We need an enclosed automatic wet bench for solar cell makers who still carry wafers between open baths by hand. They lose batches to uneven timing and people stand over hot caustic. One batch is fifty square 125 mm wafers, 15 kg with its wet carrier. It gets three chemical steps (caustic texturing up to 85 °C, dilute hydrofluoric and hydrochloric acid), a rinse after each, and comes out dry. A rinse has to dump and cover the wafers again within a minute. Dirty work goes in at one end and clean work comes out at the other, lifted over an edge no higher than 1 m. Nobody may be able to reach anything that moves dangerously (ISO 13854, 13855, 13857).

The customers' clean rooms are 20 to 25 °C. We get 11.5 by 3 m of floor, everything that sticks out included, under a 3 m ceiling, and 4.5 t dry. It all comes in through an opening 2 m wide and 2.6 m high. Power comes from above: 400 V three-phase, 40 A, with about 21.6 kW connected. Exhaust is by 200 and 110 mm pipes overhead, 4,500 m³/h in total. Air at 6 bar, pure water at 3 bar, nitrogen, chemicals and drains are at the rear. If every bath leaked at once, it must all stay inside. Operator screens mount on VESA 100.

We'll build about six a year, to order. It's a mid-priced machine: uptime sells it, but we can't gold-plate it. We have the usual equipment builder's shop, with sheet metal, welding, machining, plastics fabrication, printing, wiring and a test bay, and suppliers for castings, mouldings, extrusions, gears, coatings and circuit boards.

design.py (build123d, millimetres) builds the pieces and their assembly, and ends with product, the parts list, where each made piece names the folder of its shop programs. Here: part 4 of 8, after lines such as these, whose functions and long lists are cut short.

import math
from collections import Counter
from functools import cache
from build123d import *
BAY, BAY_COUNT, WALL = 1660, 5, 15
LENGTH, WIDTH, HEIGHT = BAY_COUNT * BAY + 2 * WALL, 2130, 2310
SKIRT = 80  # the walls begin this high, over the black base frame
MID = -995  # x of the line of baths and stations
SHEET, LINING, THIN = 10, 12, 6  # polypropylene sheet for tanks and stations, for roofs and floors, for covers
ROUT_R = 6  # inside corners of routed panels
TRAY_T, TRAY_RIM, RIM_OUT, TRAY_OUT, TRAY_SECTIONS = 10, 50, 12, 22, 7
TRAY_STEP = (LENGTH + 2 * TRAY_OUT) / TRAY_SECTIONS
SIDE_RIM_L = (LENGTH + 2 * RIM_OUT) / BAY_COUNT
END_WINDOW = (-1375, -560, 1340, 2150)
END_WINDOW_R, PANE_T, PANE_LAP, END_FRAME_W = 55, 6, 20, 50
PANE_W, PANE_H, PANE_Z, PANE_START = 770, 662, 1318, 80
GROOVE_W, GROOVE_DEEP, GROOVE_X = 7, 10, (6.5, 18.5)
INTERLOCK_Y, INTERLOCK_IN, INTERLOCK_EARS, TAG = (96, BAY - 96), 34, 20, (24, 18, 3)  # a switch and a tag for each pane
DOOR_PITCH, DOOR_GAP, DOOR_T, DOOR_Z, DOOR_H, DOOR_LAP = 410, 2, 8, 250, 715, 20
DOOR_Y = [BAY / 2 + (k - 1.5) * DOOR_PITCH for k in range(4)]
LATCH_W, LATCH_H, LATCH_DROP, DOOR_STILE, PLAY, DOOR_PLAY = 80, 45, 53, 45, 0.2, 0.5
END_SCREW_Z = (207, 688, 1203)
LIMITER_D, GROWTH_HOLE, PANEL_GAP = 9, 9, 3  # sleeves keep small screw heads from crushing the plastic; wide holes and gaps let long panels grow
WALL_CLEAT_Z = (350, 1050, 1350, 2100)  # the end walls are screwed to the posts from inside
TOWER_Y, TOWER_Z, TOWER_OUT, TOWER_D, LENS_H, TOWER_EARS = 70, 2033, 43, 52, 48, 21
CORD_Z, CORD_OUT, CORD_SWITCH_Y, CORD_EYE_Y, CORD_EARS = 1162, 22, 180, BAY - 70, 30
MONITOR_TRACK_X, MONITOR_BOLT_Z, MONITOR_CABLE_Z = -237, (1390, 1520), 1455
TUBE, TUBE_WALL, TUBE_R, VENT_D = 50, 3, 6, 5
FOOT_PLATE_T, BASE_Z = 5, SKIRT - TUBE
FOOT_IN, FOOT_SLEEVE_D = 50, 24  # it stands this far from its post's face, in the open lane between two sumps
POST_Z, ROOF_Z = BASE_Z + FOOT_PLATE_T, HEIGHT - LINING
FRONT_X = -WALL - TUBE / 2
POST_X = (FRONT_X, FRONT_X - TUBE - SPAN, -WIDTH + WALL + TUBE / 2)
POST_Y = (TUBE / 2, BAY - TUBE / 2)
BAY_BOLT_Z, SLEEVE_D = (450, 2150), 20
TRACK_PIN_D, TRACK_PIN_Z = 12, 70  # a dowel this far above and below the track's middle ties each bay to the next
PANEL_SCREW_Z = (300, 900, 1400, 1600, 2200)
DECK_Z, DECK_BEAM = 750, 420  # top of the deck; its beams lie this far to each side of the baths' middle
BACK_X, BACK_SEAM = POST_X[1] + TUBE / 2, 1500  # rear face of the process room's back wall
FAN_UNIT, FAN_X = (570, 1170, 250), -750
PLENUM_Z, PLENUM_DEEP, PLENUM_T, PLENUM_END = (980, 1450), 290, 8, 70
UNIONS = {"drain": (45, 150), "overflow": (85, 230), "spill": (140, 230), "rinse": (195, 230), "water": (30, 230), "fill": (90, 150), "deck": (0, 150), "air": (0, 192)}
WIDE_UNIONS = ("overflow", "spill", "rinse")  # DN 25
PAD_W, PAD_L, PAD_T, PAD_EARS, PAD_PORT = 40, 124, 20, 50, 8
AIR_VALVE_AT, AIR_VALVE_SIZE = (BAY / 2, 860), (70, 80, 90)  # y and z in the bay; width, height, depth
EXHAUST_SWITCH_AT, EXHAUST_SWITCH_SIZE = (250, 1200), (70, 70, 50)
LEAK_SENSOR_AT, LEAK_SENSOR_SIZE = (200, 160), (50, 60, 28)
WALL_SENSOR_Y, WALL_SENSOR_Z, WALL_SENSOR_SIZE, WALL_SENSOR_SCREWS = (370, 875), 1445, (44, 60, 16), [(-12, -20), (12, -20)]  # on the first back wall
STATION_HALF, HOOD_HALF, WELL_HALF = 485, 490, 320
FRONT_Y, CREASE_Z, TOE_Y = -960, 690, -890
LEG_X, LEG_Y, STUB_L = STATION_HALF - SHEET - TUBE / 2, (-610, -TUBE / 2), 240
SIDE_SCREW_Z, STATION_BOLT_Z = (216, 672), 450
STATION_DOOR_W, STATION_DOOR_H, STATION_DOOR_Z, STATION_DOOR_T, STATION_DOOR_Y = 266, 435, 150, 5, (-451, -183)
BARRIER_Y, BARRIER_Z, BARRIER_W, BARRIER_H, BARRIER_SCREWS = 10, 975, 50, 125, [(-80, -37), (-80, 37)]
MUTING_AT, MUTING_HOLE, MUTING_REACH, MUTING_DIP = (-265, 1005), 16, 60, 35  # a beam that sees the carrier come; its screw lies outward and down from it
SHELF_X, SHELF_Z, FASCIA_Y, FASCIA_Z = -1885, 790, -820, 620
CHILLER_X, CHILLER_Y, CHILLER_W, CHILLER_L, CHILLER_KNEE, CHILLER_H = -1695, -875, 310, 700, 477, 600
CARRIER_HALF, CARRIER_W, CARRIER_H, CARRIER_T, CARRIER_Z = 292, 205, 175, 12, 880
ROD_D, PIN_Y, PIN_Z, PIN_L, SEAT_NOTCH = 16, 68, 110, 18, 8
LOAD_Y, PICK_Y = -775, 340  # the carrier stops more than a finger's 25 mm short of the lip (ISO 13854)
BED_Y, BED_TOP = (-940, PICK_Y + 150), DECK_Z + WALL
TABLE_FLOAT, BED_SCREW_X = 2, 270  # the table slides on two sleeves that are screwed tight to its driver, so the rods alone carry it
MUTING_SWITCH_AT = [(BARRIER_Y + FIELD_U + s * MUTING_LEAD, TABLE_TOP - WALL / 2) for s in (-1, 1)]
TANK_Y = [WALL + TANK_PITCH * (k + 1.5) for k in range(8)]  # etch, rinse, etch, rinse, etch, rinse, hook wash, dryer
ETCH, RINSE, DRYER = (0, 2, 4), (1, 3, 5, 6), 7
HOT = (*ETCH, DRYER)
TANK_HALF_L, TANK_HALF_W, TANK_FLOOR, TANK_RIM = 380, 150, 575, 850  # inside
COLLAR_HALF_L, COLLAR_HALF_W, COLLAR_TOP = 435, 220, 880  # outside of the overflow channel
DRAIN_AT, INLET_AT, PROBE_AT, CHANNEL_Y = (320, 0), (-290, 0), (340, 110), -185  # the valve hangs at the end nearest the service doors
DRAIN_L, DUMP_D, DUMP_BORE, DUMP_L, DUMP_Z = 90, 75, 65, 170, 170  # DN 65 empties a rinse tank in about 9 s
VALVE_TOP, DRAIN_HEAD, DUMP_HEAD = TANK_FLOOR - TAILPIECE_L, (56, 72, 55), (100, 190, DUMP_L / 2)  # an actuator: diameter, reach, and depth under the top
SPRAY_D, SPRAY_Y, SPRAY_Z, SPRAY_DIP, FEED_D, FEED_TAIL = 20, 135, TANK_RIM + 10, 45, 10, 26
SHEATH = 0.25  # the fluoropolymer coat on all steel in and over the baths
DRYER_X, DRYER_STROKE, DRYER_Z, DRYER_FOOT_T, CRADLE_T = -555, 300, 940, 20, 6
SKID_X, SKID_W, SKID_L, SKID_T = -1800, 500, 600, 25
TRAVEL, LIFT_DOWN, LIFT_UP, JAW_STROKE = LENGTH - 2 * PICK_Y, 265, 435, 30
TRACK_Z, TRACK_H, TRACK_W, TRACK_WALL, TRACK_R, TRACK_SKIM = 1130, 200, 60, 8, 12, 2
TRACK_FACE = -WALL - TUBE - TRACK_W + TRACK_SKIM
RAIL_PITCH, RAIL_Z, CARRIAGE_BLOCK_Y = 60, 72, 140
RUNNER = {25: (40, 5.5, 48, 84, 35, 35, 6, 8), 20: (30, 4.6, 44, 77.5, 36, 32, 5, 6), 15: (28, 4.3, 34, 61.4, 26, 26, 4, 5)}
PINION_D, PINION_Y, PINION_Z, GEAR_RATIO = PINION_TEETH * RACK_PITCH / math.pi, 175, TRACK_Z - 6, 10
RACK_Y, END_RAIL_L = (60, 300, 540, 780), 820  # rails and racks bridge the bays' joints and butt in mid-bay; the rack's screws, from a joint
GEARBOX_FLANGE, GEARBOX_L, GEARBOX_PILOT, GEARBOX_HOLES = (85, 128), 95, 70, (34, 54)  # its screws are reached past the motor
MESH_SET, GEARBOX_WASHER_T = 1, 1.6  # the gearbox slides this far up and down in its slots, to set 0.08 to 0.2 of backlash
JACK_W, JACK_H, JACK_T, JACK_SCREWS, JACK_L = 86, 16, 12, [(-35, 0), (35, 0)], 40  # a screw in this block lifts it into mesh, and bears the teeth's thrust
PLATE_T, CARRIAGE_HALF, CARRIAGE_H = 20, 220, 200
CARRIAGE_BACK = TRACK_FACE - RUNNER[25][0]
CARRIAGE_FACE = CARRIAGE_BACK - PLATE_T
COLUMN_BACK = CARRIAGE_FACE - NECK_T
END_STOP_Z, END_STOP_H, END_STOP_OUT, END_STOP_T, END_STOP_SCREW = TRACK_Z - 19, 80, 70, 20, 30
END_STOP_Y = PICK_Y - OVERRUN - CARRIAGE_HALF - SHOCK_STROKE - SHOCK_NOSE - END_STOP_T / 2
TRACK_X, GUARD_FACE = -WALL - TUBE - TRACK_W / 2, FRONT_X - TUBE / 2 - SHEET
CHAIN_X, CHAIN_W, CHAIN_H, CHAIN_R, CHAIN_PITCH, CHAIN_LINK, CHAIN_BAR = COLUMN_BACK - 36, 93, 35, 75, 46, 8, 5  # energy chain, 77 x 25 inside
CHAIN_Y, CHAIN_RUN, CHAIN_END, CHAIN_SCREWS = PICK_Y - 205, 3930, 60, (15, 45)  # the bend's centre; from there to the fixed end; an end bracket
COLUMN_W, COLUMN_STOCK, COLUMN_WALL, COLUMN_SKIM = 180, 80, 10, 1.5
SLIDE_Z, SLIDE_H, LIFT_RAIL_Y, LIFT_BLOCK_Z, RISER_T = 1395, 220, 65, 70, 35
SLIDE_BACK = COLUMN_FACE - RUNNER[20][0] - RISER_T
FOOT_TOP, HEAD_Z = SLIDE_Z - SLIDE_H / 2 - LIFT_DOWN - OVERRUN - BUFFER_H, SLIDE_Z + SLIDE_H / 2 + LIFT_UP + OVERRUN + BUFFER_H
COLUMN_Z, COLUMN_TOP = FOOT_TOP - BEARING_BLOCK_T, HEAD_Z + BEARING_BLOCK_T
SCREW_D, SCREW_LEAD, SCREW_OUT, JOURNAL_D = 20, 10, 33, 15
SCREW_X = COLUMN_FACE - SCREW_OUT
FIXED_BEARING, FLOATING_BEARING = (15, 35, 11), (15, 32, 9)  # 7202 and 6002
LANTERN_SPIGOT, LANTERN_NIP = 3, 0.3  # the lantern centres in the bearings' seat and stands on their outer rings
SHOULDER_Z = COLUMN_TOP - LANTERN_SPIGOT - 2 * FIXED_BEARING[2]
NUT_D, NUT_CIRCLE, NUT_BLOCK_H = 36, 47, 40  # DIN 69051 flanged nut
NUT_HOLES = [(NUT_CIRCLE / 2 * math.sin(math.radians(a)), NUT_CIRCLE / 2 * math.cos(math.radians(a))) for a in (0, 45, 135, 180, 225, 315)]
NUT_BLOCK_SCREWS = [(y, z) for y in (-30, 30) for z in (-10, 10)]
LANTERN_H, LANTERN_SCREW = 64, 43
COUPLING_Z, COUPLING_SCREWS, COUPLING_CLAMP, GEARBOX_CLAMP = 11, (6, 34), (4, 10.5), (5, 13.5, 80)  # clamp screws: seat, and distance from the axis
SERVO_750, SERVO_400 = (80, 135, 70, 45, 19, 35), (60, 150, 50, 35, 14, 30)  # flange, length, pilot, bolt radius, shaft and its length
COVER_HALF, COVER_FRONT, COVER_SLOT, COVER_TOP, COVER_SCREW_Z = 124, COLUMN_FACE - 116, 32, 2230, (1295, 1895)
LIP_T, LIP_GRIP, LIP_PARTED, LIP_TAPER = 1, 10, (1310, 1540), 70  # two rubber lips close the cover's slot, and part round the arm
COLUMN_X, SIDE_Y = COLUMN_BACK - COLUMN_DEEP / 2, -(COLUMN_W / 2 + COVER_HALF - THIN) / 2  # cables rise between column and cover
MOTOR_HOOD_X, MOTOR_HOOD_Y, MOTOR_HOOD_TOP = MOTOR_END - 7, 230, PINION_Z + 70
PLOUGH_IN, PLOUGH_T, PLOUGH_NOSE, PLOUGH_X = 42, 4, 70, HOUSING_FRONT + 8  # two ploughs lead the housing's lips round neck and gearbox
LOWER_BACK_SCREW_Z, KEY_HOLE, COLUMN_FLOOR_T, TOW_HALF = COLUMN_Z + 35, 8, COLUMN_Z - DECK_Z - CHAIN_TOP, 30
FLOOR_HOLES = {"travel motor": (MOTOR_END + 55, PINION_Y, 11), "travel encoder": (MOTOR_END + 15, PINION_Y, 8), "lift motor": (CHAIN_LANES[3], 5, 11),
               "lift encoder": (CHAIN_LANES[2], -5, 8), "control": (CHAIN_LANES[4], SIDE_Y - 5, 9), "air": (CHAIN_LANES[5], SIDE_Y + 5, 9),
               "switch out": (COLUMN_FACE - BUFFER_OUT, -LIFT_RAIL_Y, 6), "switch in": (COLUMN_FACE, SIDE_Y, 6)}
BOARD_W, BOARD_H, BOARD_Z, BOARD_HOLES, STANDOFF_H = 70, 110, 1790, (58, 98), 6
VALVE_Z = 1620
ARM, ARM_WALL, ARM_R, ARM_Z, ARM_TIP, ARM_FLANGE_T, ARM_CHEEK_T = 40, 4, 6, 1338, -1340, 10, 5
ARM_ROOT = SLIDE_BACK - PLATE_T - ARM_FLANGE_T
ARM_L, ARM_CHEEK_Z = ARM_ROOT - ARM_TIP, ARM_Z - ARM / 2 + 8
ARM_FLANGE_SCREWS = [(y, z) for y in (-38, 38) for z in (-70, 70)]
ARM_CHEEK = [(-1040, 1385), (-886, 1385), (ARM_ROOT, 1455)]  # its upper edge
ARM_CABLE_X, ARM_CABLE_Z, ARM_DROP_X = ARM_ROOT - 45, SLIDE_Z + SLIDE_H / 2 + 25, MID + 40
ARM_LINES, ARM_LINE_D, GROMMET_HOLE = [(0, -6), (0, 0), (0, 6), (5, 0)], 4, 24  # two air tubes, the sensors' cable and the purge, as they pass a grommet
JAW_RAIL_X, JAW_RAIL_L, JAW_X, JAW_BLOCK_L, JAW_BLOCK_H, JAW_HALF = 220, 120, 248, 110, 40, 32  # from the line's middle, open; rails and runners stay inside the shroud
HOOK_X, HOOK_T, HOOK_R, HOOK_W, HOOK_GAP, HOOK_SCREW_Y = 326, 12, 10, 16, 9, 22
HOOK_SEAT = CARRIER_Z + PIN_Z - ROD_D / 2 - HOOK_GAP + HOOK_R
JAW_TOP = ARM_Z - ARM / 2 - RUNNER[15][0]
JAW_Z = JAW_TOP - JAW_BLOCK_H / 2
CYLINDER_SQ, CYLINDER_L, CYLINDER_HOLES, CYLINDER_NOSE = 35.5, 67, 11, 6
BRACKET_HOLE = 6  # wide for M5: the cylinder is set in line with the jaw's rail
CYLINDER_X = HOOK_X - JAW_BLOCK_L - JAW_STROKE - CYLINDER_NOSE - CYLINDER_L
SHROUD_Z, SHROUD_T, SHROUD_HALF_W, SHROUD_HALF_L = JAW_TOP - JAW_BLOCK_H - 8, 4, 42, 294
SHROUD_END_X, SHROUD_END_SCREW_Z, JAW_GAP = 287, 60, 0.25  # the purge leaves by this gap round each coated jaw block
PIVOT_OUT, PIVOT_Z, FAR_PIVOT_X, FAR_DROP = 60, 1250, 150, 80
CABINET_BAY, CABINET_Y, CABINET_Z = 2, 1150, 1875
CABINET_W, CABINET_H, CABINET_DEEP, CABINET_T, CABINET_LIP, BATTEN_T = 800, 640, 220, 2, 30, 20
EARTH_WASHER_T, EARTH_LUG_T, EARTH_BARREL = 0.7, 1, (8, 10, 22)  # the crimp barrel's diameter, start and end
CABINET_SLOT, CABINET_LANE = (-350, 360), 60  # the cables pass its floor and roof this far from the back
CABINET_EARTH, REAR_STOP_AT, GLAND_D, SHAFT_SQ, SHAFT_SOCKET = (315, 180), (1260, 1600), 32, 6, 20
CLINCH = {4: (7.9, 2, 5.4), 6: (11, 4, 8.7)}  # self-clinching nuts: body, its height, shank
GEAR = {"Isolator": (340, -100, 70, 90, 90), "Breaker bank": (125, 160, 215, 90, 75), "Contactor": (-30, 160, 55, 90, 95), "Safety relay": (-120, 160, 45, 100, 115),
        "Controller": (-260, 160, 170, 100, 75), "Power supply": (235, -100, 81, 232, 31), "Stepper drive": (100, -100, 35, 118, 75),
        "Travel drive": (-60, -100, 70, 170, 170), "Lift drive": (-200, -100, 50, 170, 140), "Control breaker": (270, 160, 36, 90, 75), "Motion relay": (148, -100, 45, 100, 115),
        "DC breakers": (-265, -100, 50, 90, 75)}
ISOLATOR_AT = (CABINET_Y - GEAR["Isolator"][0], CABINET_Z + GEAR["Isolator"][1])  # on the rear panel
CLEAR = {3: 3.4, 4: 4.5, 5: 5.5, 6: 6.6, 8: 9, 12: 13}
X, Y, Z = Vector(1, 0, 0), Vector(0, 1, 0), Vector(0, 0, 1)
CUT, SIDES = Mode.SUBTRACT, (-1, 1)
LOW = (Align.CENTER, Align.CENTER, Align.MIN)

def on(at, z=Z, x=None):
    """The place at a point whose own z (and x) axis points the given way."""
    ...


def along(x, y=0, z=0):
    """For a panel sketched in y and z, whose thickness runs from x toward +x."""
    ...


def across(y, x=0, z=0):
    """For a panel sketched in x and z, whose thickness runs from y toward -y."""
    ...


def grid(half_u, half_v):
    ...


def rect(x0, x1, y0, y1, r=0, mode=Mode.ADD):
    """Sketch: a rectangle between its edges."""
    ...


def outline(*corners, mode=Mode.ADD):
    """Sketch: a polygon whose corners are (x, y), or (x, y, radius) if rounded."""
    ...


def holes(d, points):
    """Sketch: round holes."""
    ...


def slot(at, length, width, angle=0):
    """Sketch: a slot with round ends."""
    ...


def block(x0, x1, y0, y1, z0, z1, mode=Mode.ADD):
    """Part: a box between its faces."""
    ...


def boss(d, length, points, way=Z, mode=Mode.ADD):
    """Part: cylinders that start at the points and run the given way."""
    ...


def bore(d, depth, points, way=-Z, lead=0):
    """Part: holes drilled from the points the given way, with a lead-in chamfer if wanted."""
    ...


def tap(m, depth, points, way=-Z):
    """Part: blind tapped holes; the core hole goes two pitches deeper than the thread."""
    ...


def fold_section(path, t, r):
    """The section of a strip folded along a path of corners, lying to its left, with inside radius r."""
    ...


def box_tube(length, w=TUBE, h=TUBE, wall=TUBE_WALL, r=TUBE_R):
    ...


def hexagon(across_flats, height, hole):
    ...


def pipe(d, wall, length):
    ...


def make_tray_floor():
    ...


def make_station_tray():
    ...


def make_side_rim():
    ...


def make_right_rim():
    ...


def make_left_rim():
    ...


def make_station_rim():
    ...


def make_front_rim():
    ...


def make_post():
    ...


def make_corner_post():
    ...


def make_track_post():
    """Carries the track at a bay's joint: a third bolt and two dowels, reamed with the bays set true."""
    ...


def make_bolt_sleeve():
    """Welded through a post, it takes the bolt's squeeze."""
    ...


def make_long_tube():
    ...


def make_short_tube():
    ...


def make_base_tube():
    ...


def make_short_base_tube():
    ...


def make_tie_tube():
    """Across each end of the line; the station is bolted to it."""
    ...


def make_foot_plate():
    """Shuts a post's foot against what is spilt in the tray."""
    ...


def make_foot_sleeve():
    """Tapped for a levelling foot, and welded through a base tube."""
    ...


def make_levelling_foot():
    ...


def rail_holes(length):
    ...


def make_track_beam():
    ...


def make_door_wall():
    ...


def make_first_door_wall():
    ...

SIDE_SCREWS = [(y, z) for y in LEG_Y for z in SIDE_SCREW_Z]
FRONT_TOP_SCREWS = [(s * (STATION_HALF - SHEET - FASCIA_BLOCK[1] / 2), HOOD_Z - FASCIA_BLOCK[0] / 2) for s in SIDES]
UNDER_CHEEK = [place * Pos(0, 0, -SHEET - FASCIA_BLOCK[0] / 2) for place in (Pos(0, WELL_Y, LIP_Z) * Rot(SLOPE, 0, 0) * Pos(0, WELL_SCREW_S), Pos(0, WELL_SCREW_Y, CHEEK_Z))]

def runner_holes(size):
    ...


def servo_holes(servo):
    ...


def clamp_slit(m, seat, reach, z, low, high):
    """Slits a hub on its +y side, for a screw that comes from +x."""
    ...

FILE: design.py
def make_motor_lantern():
    """Carries the lift motor round its coupling, and holds the fixed bearings down."""
    with BuildPart() as lantern:
        with BuildSketch(Plane.XY.offset(LANTERN_NIP)):
            RectangleRounded(62, 104, 4)
            holes(CLEAR[6], [(0, s * LANTERN_SCREW) for s in SIDES])
        extrude(amount=LANTERN_H - LANTERN_NIP)
        boss(FIXED_BEARING[1] - 0.04, LANTERN_SPIGOT + LANTERN_NIP, [(0, 0, -LANTERN_SPIGOT)])
        bore(29, LANTERN_H + LANTERN_SPIGOT, [(0, 0, LANTERN_H)])
        bore(42, LANTERN_H - 6, [(0, 0, LANTERN_H)])
        bore(SERVO_400[2], 4, [(0, 0, LANTERN_H)], lead=0.5)
        tap(5, 14, [(x, y, LANTERN_H) for x, y in servo_holes(SERVO_400)])
        bore(8, 31, [(-31, -COUPLING_CLAMP[1], COUPLING_Z + z) for z in COUPLING_SCREWS], X)  # for the coupling's clamp screws
    return lantern.part


def make_ball_screw():
    """Its shoulder for the fixed bearings lies on z = 0."""
    thread = SHOULDER_Z - FOOT_TOP
    with BuildPart() as screw:
        boss(SCREW_D, thread, [(0, 0, 0)], -Z)
        boss(JOURNAL_D, thread + 45, [(0, 0, 32)], -Z)
        boss(12, 20 + LANTERN_SPIGOT, [(0, 0, 32)])
        with BuildSketch(Plane.XY.offset(-thread - FLOATING_BEARING[2])):  # DIN 471 groove
            Circle(JOURNAL_D / 2)
            Circle(7.15, mode=CUT)
        extrude(amount=-1.1, mode=CUT)
    return screw.part


def make_ball_nut():
    with BuildPart() as nut:
        with BuildSketch():
            Circle(29)
            Rectangle(44, 58, mode=Mode.INTERSECT)
            holes(CLEAR[6], NUT_HOLES)
        extrude(amount=-10)
        boss(NUT_D - 0.04, 41, [(0, 0, 0)])
        bore(SCREW_D + 0.2, 51, [(0, 0, 41)])
    return nut.part


def make_nut_block():
    """Drawn upside down: its top sits on the nut's flange."""
    front = SLIDE_BACK - SCREW_X
    with BuildPart() as part:
        block(front, 28, -38, 38, 0, NUT_BLOCK_H)
        bore(NUT_D, NUT_BLOCK_H, [(0, 0, NUT_BLOCK_H)], lead=0.5)
        tap(6, 12, [(x, y, NUT_BLOCK_H) for x, y in NUT_HOLES])
        tap(6, 13, [(front, y, NUT_BLOCK_H / 2 + z) for y, z in NUT_BLOCK_SCREWS], X)
    return part.part


def bearing_ring(bearing, outer):
    inside, outside, width = bearing
    split = 20.4
    return pipe(outside, (outside - split - 0.1) / 2, width) if outer else pipe(split, (split - inside) / 2, width)


def make_fixed_outer_ring():
    return bearing_ring(FIXED_BEARING, True)


def make_fixed_inner_ring():
    return bearing_ring(FIXED_BEARING, False)


def make_floating_outer_ring():
    return bearing_ring(FLOATING_BEARING, True)


def make_floating_inner_ring():
    return bearing_ring(FLOATING_BEARING, False)


def make_lock_nut():
    with BuildPart() as nut:
        boss(20, 1, [(0, 0, 0)])
        boss(24, 7.6, [(0, 0, 1)])
        with PolarLocations(12.5, 4):
            Box(4, 4, 8.6, align=LOW, mode=CUT)
        bore(JOURNAL_D, 8.6, [(0, 0, 0)], Z)
    return nut.part


def make_circlip():
    with BuildPart() as clip:
        with BuildSketch():
            Circle(9.5)
            Circle(7.15, mode=CUT)
            rect(0, 10, -1, 1, mode=CUT)
        extrude(amount=1)
    return clip.part


def make_coupling():
    with BuildPart() as coupling:
        boss(32, 12, [(0, 0, 0), (0, 0, 28)])
        boss(24, 16, [(0, 0, 12)])
        boss(30, 2, [(0, 0, z) for z in (14, 19, 24)])
        bore(12, 20, [(0, 0, 0)], Z)
        bore(SERVO_400[4], 20, [(0, 0, 40)])
        for z in COUPLING_SCREWS:
            clamp_slit(3, *COUPLING_CLAMP, z, z - 6, z + 6)
    return coupling.part


def lift_block_screws():
    """Along the line and up, from the middle of one rail."""
    return [(v, s * LIFT_BLOCK_Z + u) for s in SIDES for u, v in runner_holes(20)]


def make_riser():
    with BuildPart() as riser:
        with BuildSketch():
            RectangleRounded(RUNNER[20][2], SLIDE_H, 2)
            holes(CLEAR[5], lift_block_screws())
        extrude(amount=RISER_T)
    return riser.part


def slide_screws():
    return [(s * LIFT_RAIL_Y + y, z) for s in SIDES for y, z in lift_block_screws()]


def make_slide_plate():
    with BuildPart() as plate:
        with BuildSketch():
            RectangleRounded(COLUMN_W, SLIDE_H, 4)
            holes(CLEAR[5], slide_screws())
            holes(CLEAR[6], NUT_BLOCK_SCREWS)
            holes(8, ARM_FLANGE_SCREWS)
        extrude(amount=PLATE_T)
        bore(10, 5.5, [(y, z, PLATE_T) for y, z in slide_screws()])
        bore(11, 6.5, [(y, z, PLATE_T) for y, z in NUT_BLOCK_SCREWS])
    return plate.part


COVER_FOLD = [(COLUMN_BACK - COLUMN_X, COVER_HALF), (COVER_FRONT - COLUMN_X, COVER_HALF), (COVER_FRONT - COLUMN_X, COVER_SLOT)], THIN, SHEET


def make_column_cover():
    with BuildPart() as cover:
        with BuildSketch():
            fold_section(*COVER_FOLD)
        extrude(amount=COVER_TOP - COLUMN_Z)
        bore(CLEAR[6], THIN, [(0, COVER_HALF, z - COLUMN_Z) for z in COVER_SCREW_Z], -Y)
    return cover.part


def make_slot_lip():
    """Its channel grips the cover's edge. Where the arm bends the lip aside it is drawn cut back"""
    low, high = (z - COLUMN_Z for z in LIP_PARTED)
    root, length, parted = COVER_SLOT - 2, COVER_TOP - COLUMN_Z, ARM / 2 + ARM_CHEEK_T
    with BuildPart() as lip:
        with BuildSketch(Plane.YZ):
            outline((root, 0), (root, length), (PLAY, length), (PLAY, high + LIP_TAPER), (parted, high), (parted, low), (PLAY, low - LIP_TAPER), (PLAY, 0))
        extrude(amount=LIP_T / 2, both=True)
        block(-THIN / 2 - 1.5, THIN / 2 + 1.5, root, COVER_SLOT + LIP_GRIP, 0, length)
        block(PLAY - THIN / 2, THIN / 2 - PLAY, COVER_SLOT, COVER_SLOT + LIP_GRIP, 0, length, CUT)
    return lip.part


def make_column_cap():
    (back, half), (front, _), _ = COVER_FOLD[0]
    with BuildPart() as cap:
        with BuildSketch():
            outline((back + THIN, half), (front, half, SHEET + THIN), (front, -half, SHEET + THIN), (back + THIN, -half))
        extrude(amount=THIN)
    return cap.part


PLOUGH_MIDDLE, PLOUGH_HALF = (MOTOR_HOOD_Y - COVER_HALF) / 2, (MOTOR_HOOD_Y + COVER_HALF) / 2
PLOUGH_FOLD = [(-PLOUGH_HALF - PLOUGH_NOSE, 0), (-PLOUGH_HALF, PLOUGH_IN), (PLOUGH_HALF, PLOUGH_IN), (PLOUGH_HALF + PLOUGH_NOSE, 0)], PLOUGH_T, SHEET
MOTOR_HOOD_FOLD = [(MOTOR_HOOD_Y, COLUMN_Z), (MOTOR_HOOD_Y, MOTOR_HOOD_TOP), (COVER_HALF, MOTOR_HOOD_TOP)], THIN, SHEET


def plough_edge(side):
    """Corners of a plough's outside, along the line and up from the neck's middle."""
    nose, high = PLOUGH_NOSE + 2 * PLOUGH_T, side * (PLOUGH_IN + PLOUGH_T)
    return [(-COVER_HALF - nose, 0), (-COVER_HALF, high), (MOTOR_HOOD_Y, high), (MOTOR_HOOD_Y + nose, 0)]


def make_track_plough():
    with BuildPart() as plough:
        with BuildSketch():
            fold_section(*PLOUGH_FOLD)
        extrude(amount=PLOUGH_X - COLUMN_BACK - THIN)
    return plough.part


def column_back(side, edge, screws):
    """Half of the cover's back. It closes round neck and gearbox, and lets a key through to the gearbox's screws."""
    tail, first, last, nose = plough_edge(side)
    with BuildPart() as back:
        with BuildSketch():
            outline(tail, first, *[(y, z - PINION_Z) for y, z in edge], last, nose)
            for middle, half in ((0, COLUMN_W / 2 + PLAY), (PINION_Y, PLOUGH_IN)):
                rect(middle - half, middle + half, 0, side * PLOUGH_IN, mode=CUT)
            holes(KEY_HOLE, [(PINION_Y + s * GEARBOX_HOLES[0], side * GEARBOX_HOLES[1]) for s in SIDES])
            holes(GROWTH_HOLE, [(0, z - PINION_Z) for z in screws])
        extrude(amount=THIN)
    return back.part


def make_upper_column_back():
    return column_back(1, [(-COVER_HALF, COVER_TOP), (COVER_HALF, COVER_TOP), (COVER_HALF, MOTOR_HOOD_TOP), (MOTOR_HOOD_Y, MOTOR_HOOD_TOP)], COVER_SCREW_Z)


def make_lower_column_back():
    return column_back(-1, [(-COVER_HALF, COLUMN_Z), (MOTOR_HOOD_Y, COLUMN_Z)], [LOWER_BACK_SCREW_Z])


def make_column_floor():
    """Shuts cover, column and motor hood from below; its tongue tows the energy chain."""
    back, hood, tow, r = COLUMN_BACK + THIN, MOTOR_HOOD_X - THIN, CHAIN_Y - PICK_Y, SHEET + THIN
    with BuildPart() as floor:
        with BuildSketch():
            outline((back, tow), (back, MOTOR_HOOD_Y), (hood, MOTOR_HOOD_Y), (hood, COVER_HALF, ROUT_R), (COVER_FRONT, COVER_HALF, r), (COVER_FRONT, -COVER_HALF, r),
                    (CHAIN_X - TOW_HALF, -COVER_HALF, ROUT_R), (CHAIN_X - TOW_HALF, tow))
            holes(CLEAR[6], [(SCREW_X, s * LANTERN_SCREW) for s in SIDES] + [(CHAIN_X, tow + y) for y in CHAIN_SCREWS])
            for x, y, d in FLOOR_HOLES.values():
                holes(d, [(x, y)])
        extrude(amount=COLUMN_FLOOR_T)
    return floor.part


def make_motor_hood():
    """Over the travel motor; the track's purge reaches it along the gearbox."""
    with BuildPart() as hood:
        with BuildSketch():
            fold_section(*MOTOR_HOOD_FOLD)
        extrude(amount=COLUMN_BACK - MOTOR_HOOD_X)
    return hood.part


def make_motor_hood_end():
    path, t, r = MOTOR_HOOD_FOLD
    with BuildPart() as end:
        with BuildSketch():
            outline(path[0], (*path[1], r + t), path[2], (COVER_HALF, COLUMN_Z))
        extrude(amount=THIN)
    return end.part


def make_cover_spacer():
    return pipe(14, (14 - CLEAR[6]) / 2, COVER_HALF - THIN - COLUMN_W / 2)


def make_hoist_board():
    with BuildPart() as board:
        with BuildSketch():
            Rectangle(BOARD_W, BOARD_H)
            holes(3.2, grid(BOARD_HOLES[0] / 2, BOARD_HOLES[1] / 2))
        extrude(amount=1.6)
    return board.part


def make_standoff():
    with BuildPart() as standoff:
        with BuildSketch():
            RegularPolygon(2.75, 6, major_radius=False)
        extrude(amount=STANDOFF_H)
        boss(3, 6, [(0, 0, 0)], -Z)
        bore(3, 5, [(0, 0, STANDOFF_H)])
    return standoff.part


def make_jaw_valve():
    with BuildPart() as valve:
        block(-22.5, 4.5, -35, 42, 0, 18)
        block(-22, 4, 42, 76, 0, 22)
        bore(3.3, 18, [(0, s * 8, 18) for s in SIDES])
    return valve.part


# ================================================================ hoist: arm and hooks
def make_arm_flange():
    with BuildPart() as flange:
        with BuildSketch():
            RectangleRounded(104, 180, 6)
            holes(CLEAR[8], ARM_FLANGE_SCREWS)
        extrude(amount=ARM_FLANGE_T)
    return flange.part


def make_arm_beam():
    """z runs from the root to the tip, x is up."""
    middle = ARM_ROOT - MID
    with BuildPart() as beam:
        add(box_tube(ARM_L, ARM, ARM, ARM_WALL, ARM_R))
        bore(4, ARM_WALL, [(-ARM / 2, 0, middle + s * JAW_RAIL_X + u) for s in SIDES for u in rail_holes(JAW_RAIL_L)], X)
        bore(GROMMET_HOLE, ARM_WALL, [(ARM / 2, 0, ARM_ROOT - ARM_CABLE_X)], -X)
        bore(GROMMET_HOLE, ARM_WALL, [(-ARM / 2, 0, ARM_ROOT - ARM_DROP_X)], X)
    return beam.part


def make_beam_grommet():
    """Pushed in from outside, until its barb snaps behind the wall; its skin closes round the lines."""
    with BuildPart() as ring:
        with BuildSketch(Plane.XZ):
            outline((0, 1), (0, 2), (14, 2), (14, 0), (12, 0), (12, -ARM_WALL), (12.6, -ARM_WALL), (11.5, -ARM_WALL - 2), (9.5, -ARM_WALL - 2), (9.5, 1))
        revolve(axis=Axis.Z)
        bore(ARM_LINE_D, 1, [(u, v, 2) for u, v in ARM_LINES])
    return ring.part


def arm_plough(*half):
    """Sketch: from the corners of one side, up to the tip."""
    outline(*half, *[(-y, z) for y, z in half[-2::-1]])


def make_upper_arm_plough():
    """Fills the column cover's slot between and over the arm's cheeks, and parts its lips."""
    half, cheek = ARM / 2 + ARM_CHEEK_T, ARM_CHEEK[-1][1]
    with BuildPart() as plough:
        with BuildSketch():
            arm_plough((ARM / 2, ARM_Z + ARM / 2), (ARM / 2, cheek), (half, cheek), (half, LIP_PARTED[1]), (0, LIP_PARTED[1] + LIP_TAPER, 2))
            holes(GROMMET_HOLE, [(0, ARM_CABLE_Z)])
        extrude(amount=ARM_WALL)
    return plough.part


def make_lower_arm_plough():
    half = ARM / 2 + ARM_CHEEK_T
    with BuildPart() as plough:
        with BuildSketch():
            arm_plough((half, ARM_Z - ARM / 2), (half, LIP_PARTED[0]), (0, LIP_PARTED[0] - LIP_TAPER, 2))
        extrude(amount=ARM_WALL)
    return plough.part


def make_arm_cheek():
    with BuildPart() as cheek:
        with BuildSketch():
            outline((0, 0), *[(x - ARM_ROOT, z - ARM_CHEEK_Z) for x, z in ARM_CHEEK[::-1]], (ARM_CHEEK[0][0] - ARM_ROOT, 0))
        extrude(amount=ARM_CHEEK_T)
    return cheek.part


def make_arm_tip():
    with BuildPart() as tip:
        with BuildSketch():
            RectangleRounded(ARM, ARM, ARM_R)
        extrude(amount=ARM_WALL)
    return tip.part


def make_cylinder_bracket():
    with BuildPart() as bracket:
        with BuildSketch():
            rect(-ARM / 2, ARM / 2, SHROUD_Z - JAW_Z, ARM_Z - ARM / 2 - JAW_Z)
            holes(BRACKET_HOLE, grid(CYLINDER_HOLES, CYLINDER_HOLES))
        extrude(amount=ARM_FLANGE_T)
        tap(5, 10, [(0, SHROUD_Z - JAW_Z, ARM_FLANGE_T / 2)], Y)
    return bracket.part


def make_jaw_cylinder():
    with BuildPart() as body:
        with BuildSketch():
            RectangleRounded(CYLINDER_SQ, CYLINDER_SQ, 3.5)
        extrude(amount=CYLINDER_L)
        bore(20, JAW_STROKE + 12, [(0, 0, 12)], Z)
        bore(10.1, 15, [(0, 0, CYLINDER_L)])
        bore(5, 10, [(x, y, 0) for x, y in grid(CYLINDER_HOLES, CYLINDER_HOLES)], Z)
    return body.part


def make_jaw_piston():
    """Drawn run out, with the jaw open."""
    with BuildPart() as rod:
        boss(19.9, 12, [(0, 0, 12 + JAW_STROKE)])
        boss(10, CYLINDER_L + CYLINDER_NOSE - 12, [(0, 0, 12 + JAW_STROKE)])
        boss(8, 14, [(0, 0, CYLINDER_L + CYLINDER_NOSE + JAW_STROKE)])
    return rod.part


def make_jaw_block():
    """Drawn upside down, about the middle of its runner."""
    outer = HOOK_X - JAW_X
    with BuildPart() as part:
        block(outer - JAW_BLOCK_L, outer, -JAW_HALF, JAW_HALF, 0, JAW_BLOCK_H)
        with Locations(*[(x, y, JAW_BLOCK_H) for x, y in runner_holes(15)]):
            CounterBoreHole(CLEAR[4] / 2, 4, 14.5)
        tap(8, 16, [(outer - JAW_BLOCK_L, 0, JAW_BLOCK_H / 2)], X)
        tap(6, 15, [(outer, y, JAW_BLOCK_H / 2 + z) for y, z in grid(HOOK_SCREW_Y, 9)], -X)
    return part.part


def make_hook():
    """Two J-hooks that slide under the carrier's pins; the origin lies midway between their seats."""
    top, fork, outer = JAW_TOP - HOOK_SEAT, 95, HOOK_R + HOOK_W
    with BuildPart() as hook:
        with BuildSketch():
            outline((-PIN_Y - outer, 0), (-PIN_Y - HOOK_R, 0), (-PIN_Y - HOOK_R, fork, 25), (PIN_Y - outer, fork, 25), (PIN_Y - outer, 0), (PIN_Y - HOOK_R, 0),
                    (PIN_Y - HOOK_R, fork - 20, 30), (PIN_Y + outer, fork + 20, 20), (PIN_Y + outer, top - 90, 20), (JAW_HALF + 8, top, 8), (-JAW_HALF - 8, top, 8), (-PIN_Y - outer, top - 90, 20))
            for y in (-PIN_Y, PIN_Y):
                with Locations((y, 0)):
                    add(Face(Wire([Edge.make_three_point_arc((-outer, 0), (0, -outer), (outer, 0)), Edge.make_line((outer, 0), (-outer, 0))])))
                    rect(HOOK_R, outer, 0, 8)
                holes(2 * HOOK_R, [(y, 0)])
            for y in (-40, 40):
                slot((y, 170), 70, 22, 90)  # lets the bath drain
            holes(CLEAR[6], [(y, JAW_Z - HOOK_SEAT + z) for y, z in grid(HOOK_SCREW_Y, 9)])
        extrude(amount=HOOK_T)
    return hook.part


SHROUD_SIDE = [(SHROUD_HALF_W, -SHROUD_T), (SHROUD_HALF_W, ARM_Z - ARM / 2 + ARM_R - SHROUD_Z), (ARM / 2 + SHEATH, ARM_Z - ARM / 2 + ARM_R - SHROUD_Z)]  # it closes on the beam's coat
SHROUD_FOLD = [(-y, z) for y, z in SHROUD_SIDE[::-1]] + SHROUD_SIDE, SHROUD_T, SHEET
SHROUD_SCREW_X = CYLINDER_X - ARM_FLANGE_T / 2


def make_jaw_shroud():
    with BuildPart() as shroud:
        with BuildSketch():
            fold_section(*SHROUD_FOLD)
        extrude(amount=2 * SHROUD_HALF_L)
        bore(CLEAR[5], SHROUD_T, [(0, 0, SHROUD_HALF_L + s * SHROUD_SCREW_X) for s in SIDES], -Y)
        bore(12, SHROUD_T, [(0, 0, SHROUD_HALF_L)], -Y)
        bore(CLEAR[4], 2 * SHROUD_HALF_W, [(SHROUD_HALF_W, SHROUD_END_SCREW_Z, SHROUD_HALF_L + s * SHROUD_END_X) for s in SIDES], -X)
    return shroud.part


def make_shroud_end():
    """Shuts the shroud beyond the rail; the jaw block slides through its window."""
    half, beam, gap = SHROUD_HALF_W - SHROUD_T, ARM_Z - ARM / 2 - SHROUD_Z, SHEATH + JAW_GAP
    with BuildPart() as end:
        with BuildSketch():
            rect(-half, half, 0, beam + ARM_R - SHROUD_T, SHEET)
            rect(-ARM / 2 - SHEATH, ARM / 2 + SHEATH, beam - SHEATH, beam + ARM, ARM_R + SHEATH, CUT)
            rect(-JAW_HALF - gap, JAW_HALF + gap, JAW_TOP - JAW_BLOCK_H - SHROUD_Z - gap, JAW_TOP - SHROUD_Z + gap, mode=CUT)
        extrude(amount=SHEET)
        for s in SIDES:
            tap(4, 10, [(s * half, SHROUD_END_SCREW_Z, SHEET / 2)], -s * X)
    return end.part


# ================================================================ screws, nuts and pins
CAP_HEAD = {3: 5.5, 4: 7, 5: 8.5, 6: 10, 8: 13, 12: 18}
BUTTON_HEAD = {3: (5.7, 1.65), 4: (7.6, 2.2), 5: (9.5, 2.75), 6: (10.5, 3.3)}
WIDE_HEAD = {"PANEL": (18, 1.6, 4.9), "FLANGED": (13.6, 1.2, 3.3)}  # M6: across, its thickness, the head's height
NUT = {"ISO4032 M6": (10, 5.2), "ISO4032 M8": (13, 6.8), "ISO4032 M12": (18, 10.8), "ISO4032 M16": (24, 14.8), "ISO4035 M12x1": (18, 6)}


def make_station_spacer():
    """Passes the end wall, so that the station is bolted steel to steel."""
    return pipe(SLEEVE_D, (SLEEVE_D - CLEAR[12]) / 2, WALL)


def limiter(length):
    return pipe(LIMITER_D, (LIMITER_D - CLEAR[6]) / 2, length)


def make_wall_sleeve():
    return limiter(WALL)


def make_side_sleeve():
    return limiter(SHEET)


def make_gearbox_washer():
    return pipe(12, 2.8, GEARBOX_WASHER_T)


def make_sensor_nut():
    return hexagon(17, 6, 12)


def make_drive_sleeve():
    return limiter(WALL + 2 * TABLE_FLOAT)


def make_earth_washer():
    return pipe(11, 2.3, EARTH_WASHER_T)


def make_earth_lug():
    d, start, end = EARTH_BARREL
    with BuildPart() as lug:
        with BuildSketch():
            Circle(6)
            rect(0, end, -d / 2, d / 2)
            holes(6.4, [(0, 0)])
        extrude(amount=EARTH_LUG_T)
        boss(d, end - start, [(start, 0, d / 2 + 0.2)], X)
    return lug.part


def make_track_washer():
    return pipe(24, 7.8, 2)


@cache
def make_fastener(name):
    """A standard part by its name, such as ISO4762 M6x20."""
    standard, size = name.split()
    m, *length = (int(n) for n in size.lstrip("M").split("x"))
    with BuildPart() as part:
        if name in NUT:
            add(hexagon(*NUT[name], m))
        elif standard == "CLINCH":
            body, height, shank = CLINCH[m]
            boss(body, height, [(0, 0, 0)])
            boss(shank, 0.9, [(0, 0, 0)], -Z)
            bore(m, height + 0.9, [(0, 0, height)])
        elif standard == "ISO2338":
            Cylinder(m / 2, length[0], align=LOW)
            chamfer(part.edges().filter_by(GeomType.CIRCLE), 0.6)
        else:
            boss(m, length[0], [(0, 0, 0)], -Z)
            if standard == "ISO4762":
                top = m
                Cylinder(CAP_HEAD[m] / 2, top, align=LOW)
            elif standard in WIDE_HEAD:  # a button head whose washer or flange spreads its load on plastic
                d, t, top = WIDE_HEAD[standard]
                Cylinder(d / 2, t, align=LOW)
                with Locations((0, 0, t)):
                    Cone(BUTTON_HEAD[m][0] / 2, BUTTON_HEAD[m][0] / 3.4, top - t, align=LOW)
            elif standard == "ISO4026":
                top = 0
            elif standard == "ISO7380":
                d, top = BUTTON_HEAD[m]
                Cone(d / 2, d / 3.4, top, align=LOW)
            else:
                top = 0
                Cone(m / 2, 1.12 * m, 0.62 * m, align=(Align.CENTER, Align.CENTER, Align.MAX))
            with BuildSketch(Plane.XY.offset(top)):
                RegularPolygon(0.33 * m, 6, major_radius=False)
            extrude(amount=-0.4 * m, mode=CUT)
    return part.part


# ================================================================ places
BAYS = [Pos(0, WALL + k * BAY, 0) for k in range(BAY_COUNT)]
STATIONS = [Pos(MID, 0, 0), Pos(MID, LENGTH, 0) * Rot(0, 0, 180)]
TANKS = [Pos(MID, y, 0) for y in TANK_Y]
HOT_TANKS, RINSE_TANKS = ([TANKS[k] for k in some] for some in (HOT, RINSE))
JOINTS, MIDDLE_BAY = BAYS[1:], BAYS[CABINET_BAY]
OTHER_BAYS = BAYS[:CABINET_BAY] + BAYS[CABINET_BAY + 1:]
TRACK_ENDS = [Pos(0, LENGTH / 2 + s * ((BAY_COUNT - 1) * BAY + END_RAIL_L) / 2, 0) for s in SIDES]
KERB_Y = [BED_Y[1] + 20, *[joint.position.Y + s * (PANEL_GAP + SHEET) / 2 for joint in JOINTS for s in SIDES], LENGTH - BED_Y[1] - 20]
AIR_VALVE = MIDDLE_BAY * on((BACK_X - PAD_T, *AIR_VALVE_AT), -X, -Y)
EXHAUST_SWITCHES = [bay * on((BACK_X - PLENUM_DEEP - PAD_T, *EXHAUST_SWITCH_AT), -X, -Y) for bay in BAYS]
LEAK_SENSORS = [bay * along(WALL + PAD_T - WIDTH, *LEAK_SENSOR_AT) for bay in BAYS]
WELL_SCREWS = [end * place * on((s * WELL_HALF, 0, 0), -s * X, Z) for end in STATIONS for s in SIDES for place in UNDER_CHEEK]
FRONT_SCREWS = [end * on((x, FRONT_Y, z), -Y, Z) for end in STATIONS for x, z in FRONT_TOP_SCREWS]
HOIST = Pos(0, PICK_Y, 0)
JAWS = [HOIST * Pos(MID, 0, 0) * Rot(0, 0, turn) for turn in (0, 180)]
CARRIER = STATIONS[0] * Pos(0, LOAD_Y, CARRIER_Z)
MONITOR_TRACKS = [Pos(MONITOR_TRACK_X, 0, PIVOT_Z), Pos(MONITOR_TRACK_X, LENGTH, PIVOT_Z) * Rot(0, 0, 180)]
TERMINALS = [Pos(MONITOR_TRACK_X, -PIVOT_OUT, PIVOT_Z), Pos(FAR_PIVOT_X, LENGTH + PIVOT_OUT, PIVOT_Z - FAR_DROP) * Rot(0, 0, 90)]
BARRIERS = [end * on((s * (WELL_HALF + SHEET), BARRIER_Y, BARRIER_Z), -s * X) for end in STATIONS for s in SIDES]
MUTING_SENSORS = [end * on((s * (WELL_HALF + SHEET), *MUTING_AT), -s * X, -Y.rotate(Axis.X, MUTING_DIP)) for end in STATIONS for s in SIDES]
MUTING_SWITCHES = [end * on((s * (WELL_HALF + SHEET), *spot), -s * X) for end in STATIONS for s in SIDES for spot in MUTING_SWITCH_AT]
WALL_SENSORS = [BAYS[0] * along(BACK_X + WALL, y, WALL_SENSOR_Z) for y in WALL_SENSOR_Y]
CHILLER = Pos(CHILLER_X, CHILLER_Y, TRAY_T)
ADAPTER = Pos(-255, -110, 0) * Rot(0, 0, -25)
TOWER = BAYS[0] * Pos(0, TOWER_Y, TOWER_Z)
CORD_SWITCH = BAYS[0] * along(0, CORD_SWITCH_Y, CORD_Z)
CABINET = MIDDLE_BAY * on((BACK_X - BATTEN_T, CABINET_Y, CABINET_Z), -X, -Y)  # x along the line, y up, z out from the wall
GLAND = CABINET * on((GEAR["Isolator"][0], CABINET_H / 2, CABINET_LANE), Y)
ISOLATOR_HANDLE, REAR_STOP = (MIDDLE_BAY * on((-WIDTH, *spot), -X, -Y) for spot in (ISOLATOR_AT, REAR_STOP_AT))
EARTHS = [bay * along(BACK_X, POST_Y[0], PANEL_SCREW_Z[0]) for bay in BAYS] + [CABINET * on((*CABINET_EARTH, CABINET_T), Z, -Y)]
INTERLOCKS = [bay * on((-WALL - INTERLOCK_IN, y, PANE_Z + GROOVE_DEEP), Z, Y) for bay in BAYS for y in INTERLOCK_Y]
END_WINDOWS = [on((sum(END_WINDOW[:2]) / 2, y, sum(END_WINDOW[2:]) / 2), way) for y, way in ((WALL, -Y), (LENGTH - WALL, Y))]
END_SCREWS = [on((FRONT_X, y, z), way) for y, way in ((0, -Y), (LENGTH, Y)) for z in END_SCREW_Z]
STATION_SCREWS = [end * on((s * STATION_HALF, y, z), s * X) for end in STATIONS for s in SIDES for y, z in SIDE_SCREWS]
FASCIA = across(FASCIA_Y + SHEET, SHELF_X)
PORTS = ([(kind, y) for k, y in enumerate(TANK_Y) for kind in (("overflow", "water", "drain", "fill") if k in HOT else WIDE_UNIONS)] + [("air", LENGTH / 2)]
         + [("deck", bay.position.Y + BAY / 2) for bay in BAYS])  # each bath has its own waste line, so acid and alkali never meet
SKIDS = [tank * Pos(SKID_X - MID, 0, SKIRT + LINING) for tank in HOT_TANKS]
SPRAY_BARS = [on((s * (SHEET - COLLAR_HALF_L), s * SPRAY_Y, SPRAY_Z), s * X, Z) for s in SIDES]
RINSE_BARS = [tank * bar * Rot(0, 0, SPRAY_DIP) for tank in RINSE_TANKS for bar in SPRAY_BARS]
UPPER_UNION, LOWER_UNION = Pos(*DRAIN_AT, VALVE_TOP), on((*DRAIN_AT, VALVE_TOP - DUMP_L), -Z)
BATH_VALVE, INLET = on((*DRAIN_AT, VALVE_TOP), -Z, -X), on((*INLET_AT, TANK_FLOOR - SHEET), -Z)

END_STOPS = [on((TRACK_FACE, END_STOP_Y - END_STOP_T / 2, END_STOP_Z), Y, -X), on((TRACK_FACE, LENGTH - END_STOP_Y + END_STOP_T / 2, END_STOP_Z), -Y, -X)]
TRAVEL_RAILS, RACK = [on((TRACK_FACE, 0, TRACK_Z + s * RAIL_Z), -X) for s in SIDES], on((TRACK_FACE, 0, PINION_Z + PINION_D / 2), -X)
CHAIN = Pos(CHAIN_X, CHAIN_Y, DECK_Z)
CARRIAGE = HOIST * on((CARRIAGE_BACK, 0, TRACK_Z), -X, -Y)  # x back along the line, y up, z toward the baths
GEARBOX = HOIST * on((CARRIAGE_FACE, PINION_Y, PINION_Z), -X, -Y)
PINION = GEARBOX * Pos(0, 0, CARRIAGE_FACE - TRACK_FACE + 2)
NECK = HOIST * on((CARRIAGE_FACE, 0, PINION_Z), -X, -Y)
JACK = CARRIAGE * Pos(-PINION_Y, (JACK_H - CARRIAGE_H) / 2, PLATE_T)
ARM_PLOUGH_X = COVER_FRONT + (THIN - ARM_WALL) / 2
LIFT_AXIS = HOIST * Pos(SCREW_X, 0, 0)
COUPLING = LIFT_AXIS * Pos(0, 0, COLUMN_TOP + COUPLING_Z) * Rot(0, 0, 180)
SLIDE = HOIST * on((SLIDE_BACK, 0, SLIDE_Z), -X, -Y)
BOARD = HOIST * across(-COLUMN_W / 2, COLUMN_X, BOARD_Z)
VALVE = HOIST * across(-COLUMN_W / 2, COLUMN_X, VALVE_Z)
DRYER_AXIS = TANKS[DRYER] * Pos(DRYER_X, 0, 0)
DOORS = [bay * along(-DOOR_T, y, DOOR_Z) for bay in BAYS for y in DOOR_Y]
STATION_DOORS = [end * along(STATION_HALF - STATION_DOOR_T, y, STATION_DOOR_Z) for end in STATIONS for y in STATION_DOOR_Y]
LEGS = [(s, y) for s in SIDES for y in LEG_Y]
POST_FEET = [bay * Pos(x, y) for bay in BAYS for x in POST_X for y in POST_Y] + [end * Pos(s * LEG_X, y) for end in STATIONS for s, y in LEGS]
FEET = ([bay * Pos(x + s * (TUBE / 2 + FOOT_IN), y) for bay in BAYS for x, s in zip(POST_X, (-1, -1, 1)) for y in POST_Y]
        + [end * Pos(s * LEG_X, y - TUBE / 2 - FOOT_IN) for end in STATIONS for s, y in LEGS])
POSTS = [bay * Pos(x, y, POST_Z) * Rot(0, 0, 180 * (x == POST_X[2])) for bay in BAYS for x in POST_X for y in POST_Y]
CORNER_POSTS = [post for post in POSTS if abs(post.position.Y - LENGTH / 2) > LENGTH / 2 - TUBE]
TRACK_POSTS = [post for post in POSTS if post.position.X > FRONT_X - TUBE and post not in CORNER_POSTS]
WALL_CLEATS = [post * on((-TUBE / 2, 0, z - POST_Z), -X) for post in CORNER_POSTS for z in (WALL_CLEAT_Z if post.position.X < MID else WALL_CLEAT_Z[-1:])]
LEVELS = (BASE_Z + TUBE / 2, DECK_Z - WALL - TUBE / 2, ROOF_Z - TUBE / 2)
BAY_BOLTS = [(x, z) for x in POST_X for z in BAY_BOLT_Z] + [(FRONT_X, TRACK_Z)]
LONG_TUBES = ([on((x, TUBE, z), Y, -Z) for x in POST_X for z in LEVELS[::2]]
              + [on((x, TUBE, LEVELS[1]), Y, -Z) for x in (POST_X[1], MID - DECK_BEAM, MID + DECK_BEAM)]
              + [on((BACK_X, y, z), X, -Z) for y in POST_Y for z in LEVELS[1:]]
              + [on((MID, TUBE, LEVELS[0]), Y, -Z)] + [on((FAN_X + s * FAN_UNIT[0] / 2, TUBE, LEVELS[2]), Y, -Z) for s in SIDES])  # under the sump floor and the fan unit
PANE_X = [-WALL - x - PANE_T / 2 for x in GROOVE_X]
SHUTTLES, LIDS, JAW_BODIES = ["load table", "unload table"], [f"lid {k + 1}" for k in range(len(HOT))], ["front jaw", "rear jaw"]
PANES = [f"{side} pane {k + 1}" for k in range(BAY_COUNT) for side in ("outer", "inner")]


def each(frames, *places):
    """The same places in each of the frames."""
    return [frame * place for frame in frames for place in places]


def points(plane, spots, z=0):
    """Places on a plane, at height z above it."""
    return [plane * Pos(u, v, z) for u, v in spots]


def union_at(kind, y):
    """The union in the service strip for the bath, or the bay, at y."""
    middle = WALL + ((y - WALL) // BAY + 0.5) * BAY
    aside, z = UNIONS[kind]
    return -WIDTH, middle + math.copysign(aside, y - middle), z


def unions(*kinds):
    return [on(union_at(kind, y), -X) for kind, y in PORTS if kind in kinds]


# A part that serves in several places is one piece in the list of parts; joins and order of assembly call its copies by their use.
USES = {
    "Panel screw": "Wall cleat screw, Rear panel screw, Track cover screw, Back wall screw, Lid actuator screw, Bed screw",
    "Cap screw": "Bay node screw, Pad screw, Leak sensor screw, Manifold screw, Shuttle cylinder screw, Cabinet screw, Travel rail screw, Travel block screw, Ball nut screw",
    "Long cap screw": "Rack screw, Gearbox screw, Nut block screw", "Motor screw": "Travel motor screw, Lift motor screw",
    "Flanged screw": "Station side screw, Muting sensor screw", "Long flanged screw": "End wall screw, Station front screw",
    "Frame nut": "Bay nut, Station nut", "Column dowel": "Neck dowel", "Limit switch": "Muting switch, Travel limit switch, Lift limit switch",
    "Switch nut": "Muting switch nut, Travel switch nut, Lift switch nut",
    "Dump tailpiece": "Waste tailpiece", "Dump nut": "Waste nut", "Weir spigot": "Fill spigot",
}
PIECE_OF = {use: piece for piece, uses in USES.items() for use in uses.split(", ")}
COPIES, COUNTS, FASTENERS = {}, Counter(), {}


def lay(name, piece, places, body="frame"):
    """Copies of a piece. body is what they move with; a list of bodies shares the copies evenly."""
    bodies, box = [body] if isinstance(body, str) else body, piece.bounding_box()
    corners = [Pos(x, y, z) for x in (box.min.X, box.max.X) for y in (box.min.Y, box.max.Y) for z in (box.min.Z, box.max.Z)]
    laid, listed = COPIES.setdefault(name, []), PIECE_OF.get(name, name)
    for k, place in enumerate(places):
        spans = list(zip(*[tuple((place * corner).position) for corner in corners]))
        COUNTS[listed] += 1
        laid.append({"name": f"{listed}-{COUNTS[listed]}", "body": bodies[k * len(bodies) // len(places)], "box": [(min(s), max(s)) for s in spans], "place": place})
    return [place * piece for place in places]


def fasten(name, standard, places, body="frame"):
    FASTENERS[name] = standard
    return lay(name, make_fastener(standard), places, body)


if __name__ == "__main__":
    assembly = Compound(children=[
        *lay("Tray floor", make_tray_floor(), [Pos(-WIDTH - TRAY_OUT, k * TRAY_STEP - TRAY_OUT, 0) for k in range(TRAY_SECTIONS)]),  # Tray floor
        *lay("Station tray", make_station_tray(), [Pos(SHELF_X - TRAY_OUT, y, 0) for y in (TOE_Y - TRAY_OUT, LENGTH + TRAY_OUT)]),  # Station tray
        *lay("Side rim", make_side_rim(), [Pos(x, k * SIDE_RIM_L - RIM_OUT, TRAY_T) * Rot(0, 0, 90) for x in (RIM_OUT, SHEET - RIM_OUT - WIDTH) for k in range(BAY_COUNT)]),  # Side rim
        *lay("Right rim", make_right_rim(), [Pos(MID + STATION_HALF + RIM_OUT, y, TRAY_T) for y in (-RIM_OUT, LENGTH + RIM_OUT - SHEET)]),  # Right rim
        *lay("Left rim", make_left_rim(), [Pos(SHEET - RIM_OUT - WIDTH, y, TRAY_T) for y in (-RIM_OUT, LENGTH + RIM_OUT - SHEET)]),  # Left rim
        *lay("Station rim", make_station_rim(), [Pos(x, y, TRAY_T) * Rot(0, 0, 90) for x in (MID + STATION_HALF + RIM_OUT, SHELF_X - RIM_OUT + SHEET) for y in (TOE_Y - RIM_OUT + SHEET, LENGTH + RIM_OUT - SHEET)]),  # Station rim
        *lay("Front rim", make_front_rim(), [Pos(SHELF_X - RIM_OUT, y, TRAY_T) for y in (TOE_Y - RIM_OUT, LENGTH - TOE_Y + RIM_OUT - SHEET)]),  # Front rim

        *lay("Post", make_post(), [p for p in POSTS if p not in CORNER_POSTS + TRACK_POSTS]),  # Post
        *lay("Corner post", make_corner_post(), CORNER_POSTS),  # Corner post
        *lay("Track post", make_track_post(), TRACK_POSTS),  # Track post
        *lay("Long tube", make_long_tube(), each(BAYS, *LONG_TUBES)),  # Long tube
        *lay("Short tube", make_short_tube(), each(BAYS, *[on((POST_X[2] + TUBE / 2, y, LEVELS[2]), X, -Z) for y in POST_Y])),  # Short tube
        *lay("Base tube", make_base_tube(), each(BAYS, *[on((BACK_X, y, LEVELS[0]), X, -Z) for y in POST_Y])),  # Base tube
        *lay("Short base tube", make_short_base_tube(), each(BAYS, *[on((POST_X[2] + TUBE / 2, y, LEVELS[0]), X, -Z) for y in POST_Y])),  # Short base tube
        *lay("Tie tube", make_tie_tube(), [on((BACK_X, y, STATION_BOLT_Z), X, -Z) for y in (WALL + TUBE / 2, LENGTH - WALL - TUBE / 2)]),  # Tie tube
        *lay("Foot plate", make_foot_plate(), each(POST_FEET, Pos(0, 0, BASE_Z))),  # Foot plate
        *lay("Foot sleeve", make_foot_sleeve(), each(FEET, Pos(0, 0, BASE_Z))),  # Foot sleeve
        *lay("Levelling foot", make_levelling_foot(), each(FEET, Pos(0, 0, TRAY_T))),  # Levelling foot
        *fasten("Foot nut", "ISO4032 M16", each(FEET, Pos(0, 0, SKIRT))),  # Foot nut
        *lay("Track beam", make_track_beam(), each(BAYS, on((TRACK_X, 0, TRACK_Z), Y, -X))),  # Track beam
        *lay("Bolt sleeve", make_bolt_sleeve(), each(JOINTS, *[across(y, x, z) for x, z in BAY_BOLTS for y in (0, TUBE)]) + each(STATIONS, *[across(WALL + TUBE, s * LEG_X, STATION_BOLT_Z) for s in SIDES])),  # Bolt sleeve
        *fasten("Bay bolt", "ISO4762 M12x120", each(JOINTS, *[across(-TUBE, x, z) for x, z in BAY_BOLTS])),  # Bay bolt
        *fasten("Bay nut", "ISO4032 M12", each(JOINTS, *[on((x, TUBE, z), Y) for x, z in BAY_BOLTS])),  # Frame nut
        *fasten("Track dowel", "ISO2338 12x100", each(JOINTS, *[across(TUBE, FRONT_X, TRACK_Z + s * TRACK_PIN_Z) for s in SIDES])),  # Track dowel

        *lay("Door wall", make_door_wall(), each(BAYS[1:], along(-WALL))),  # Door wall
        *lay("First door wall", make_first_door_wall(), each(BAYS[:1], along(-WALL))),  # First door wall
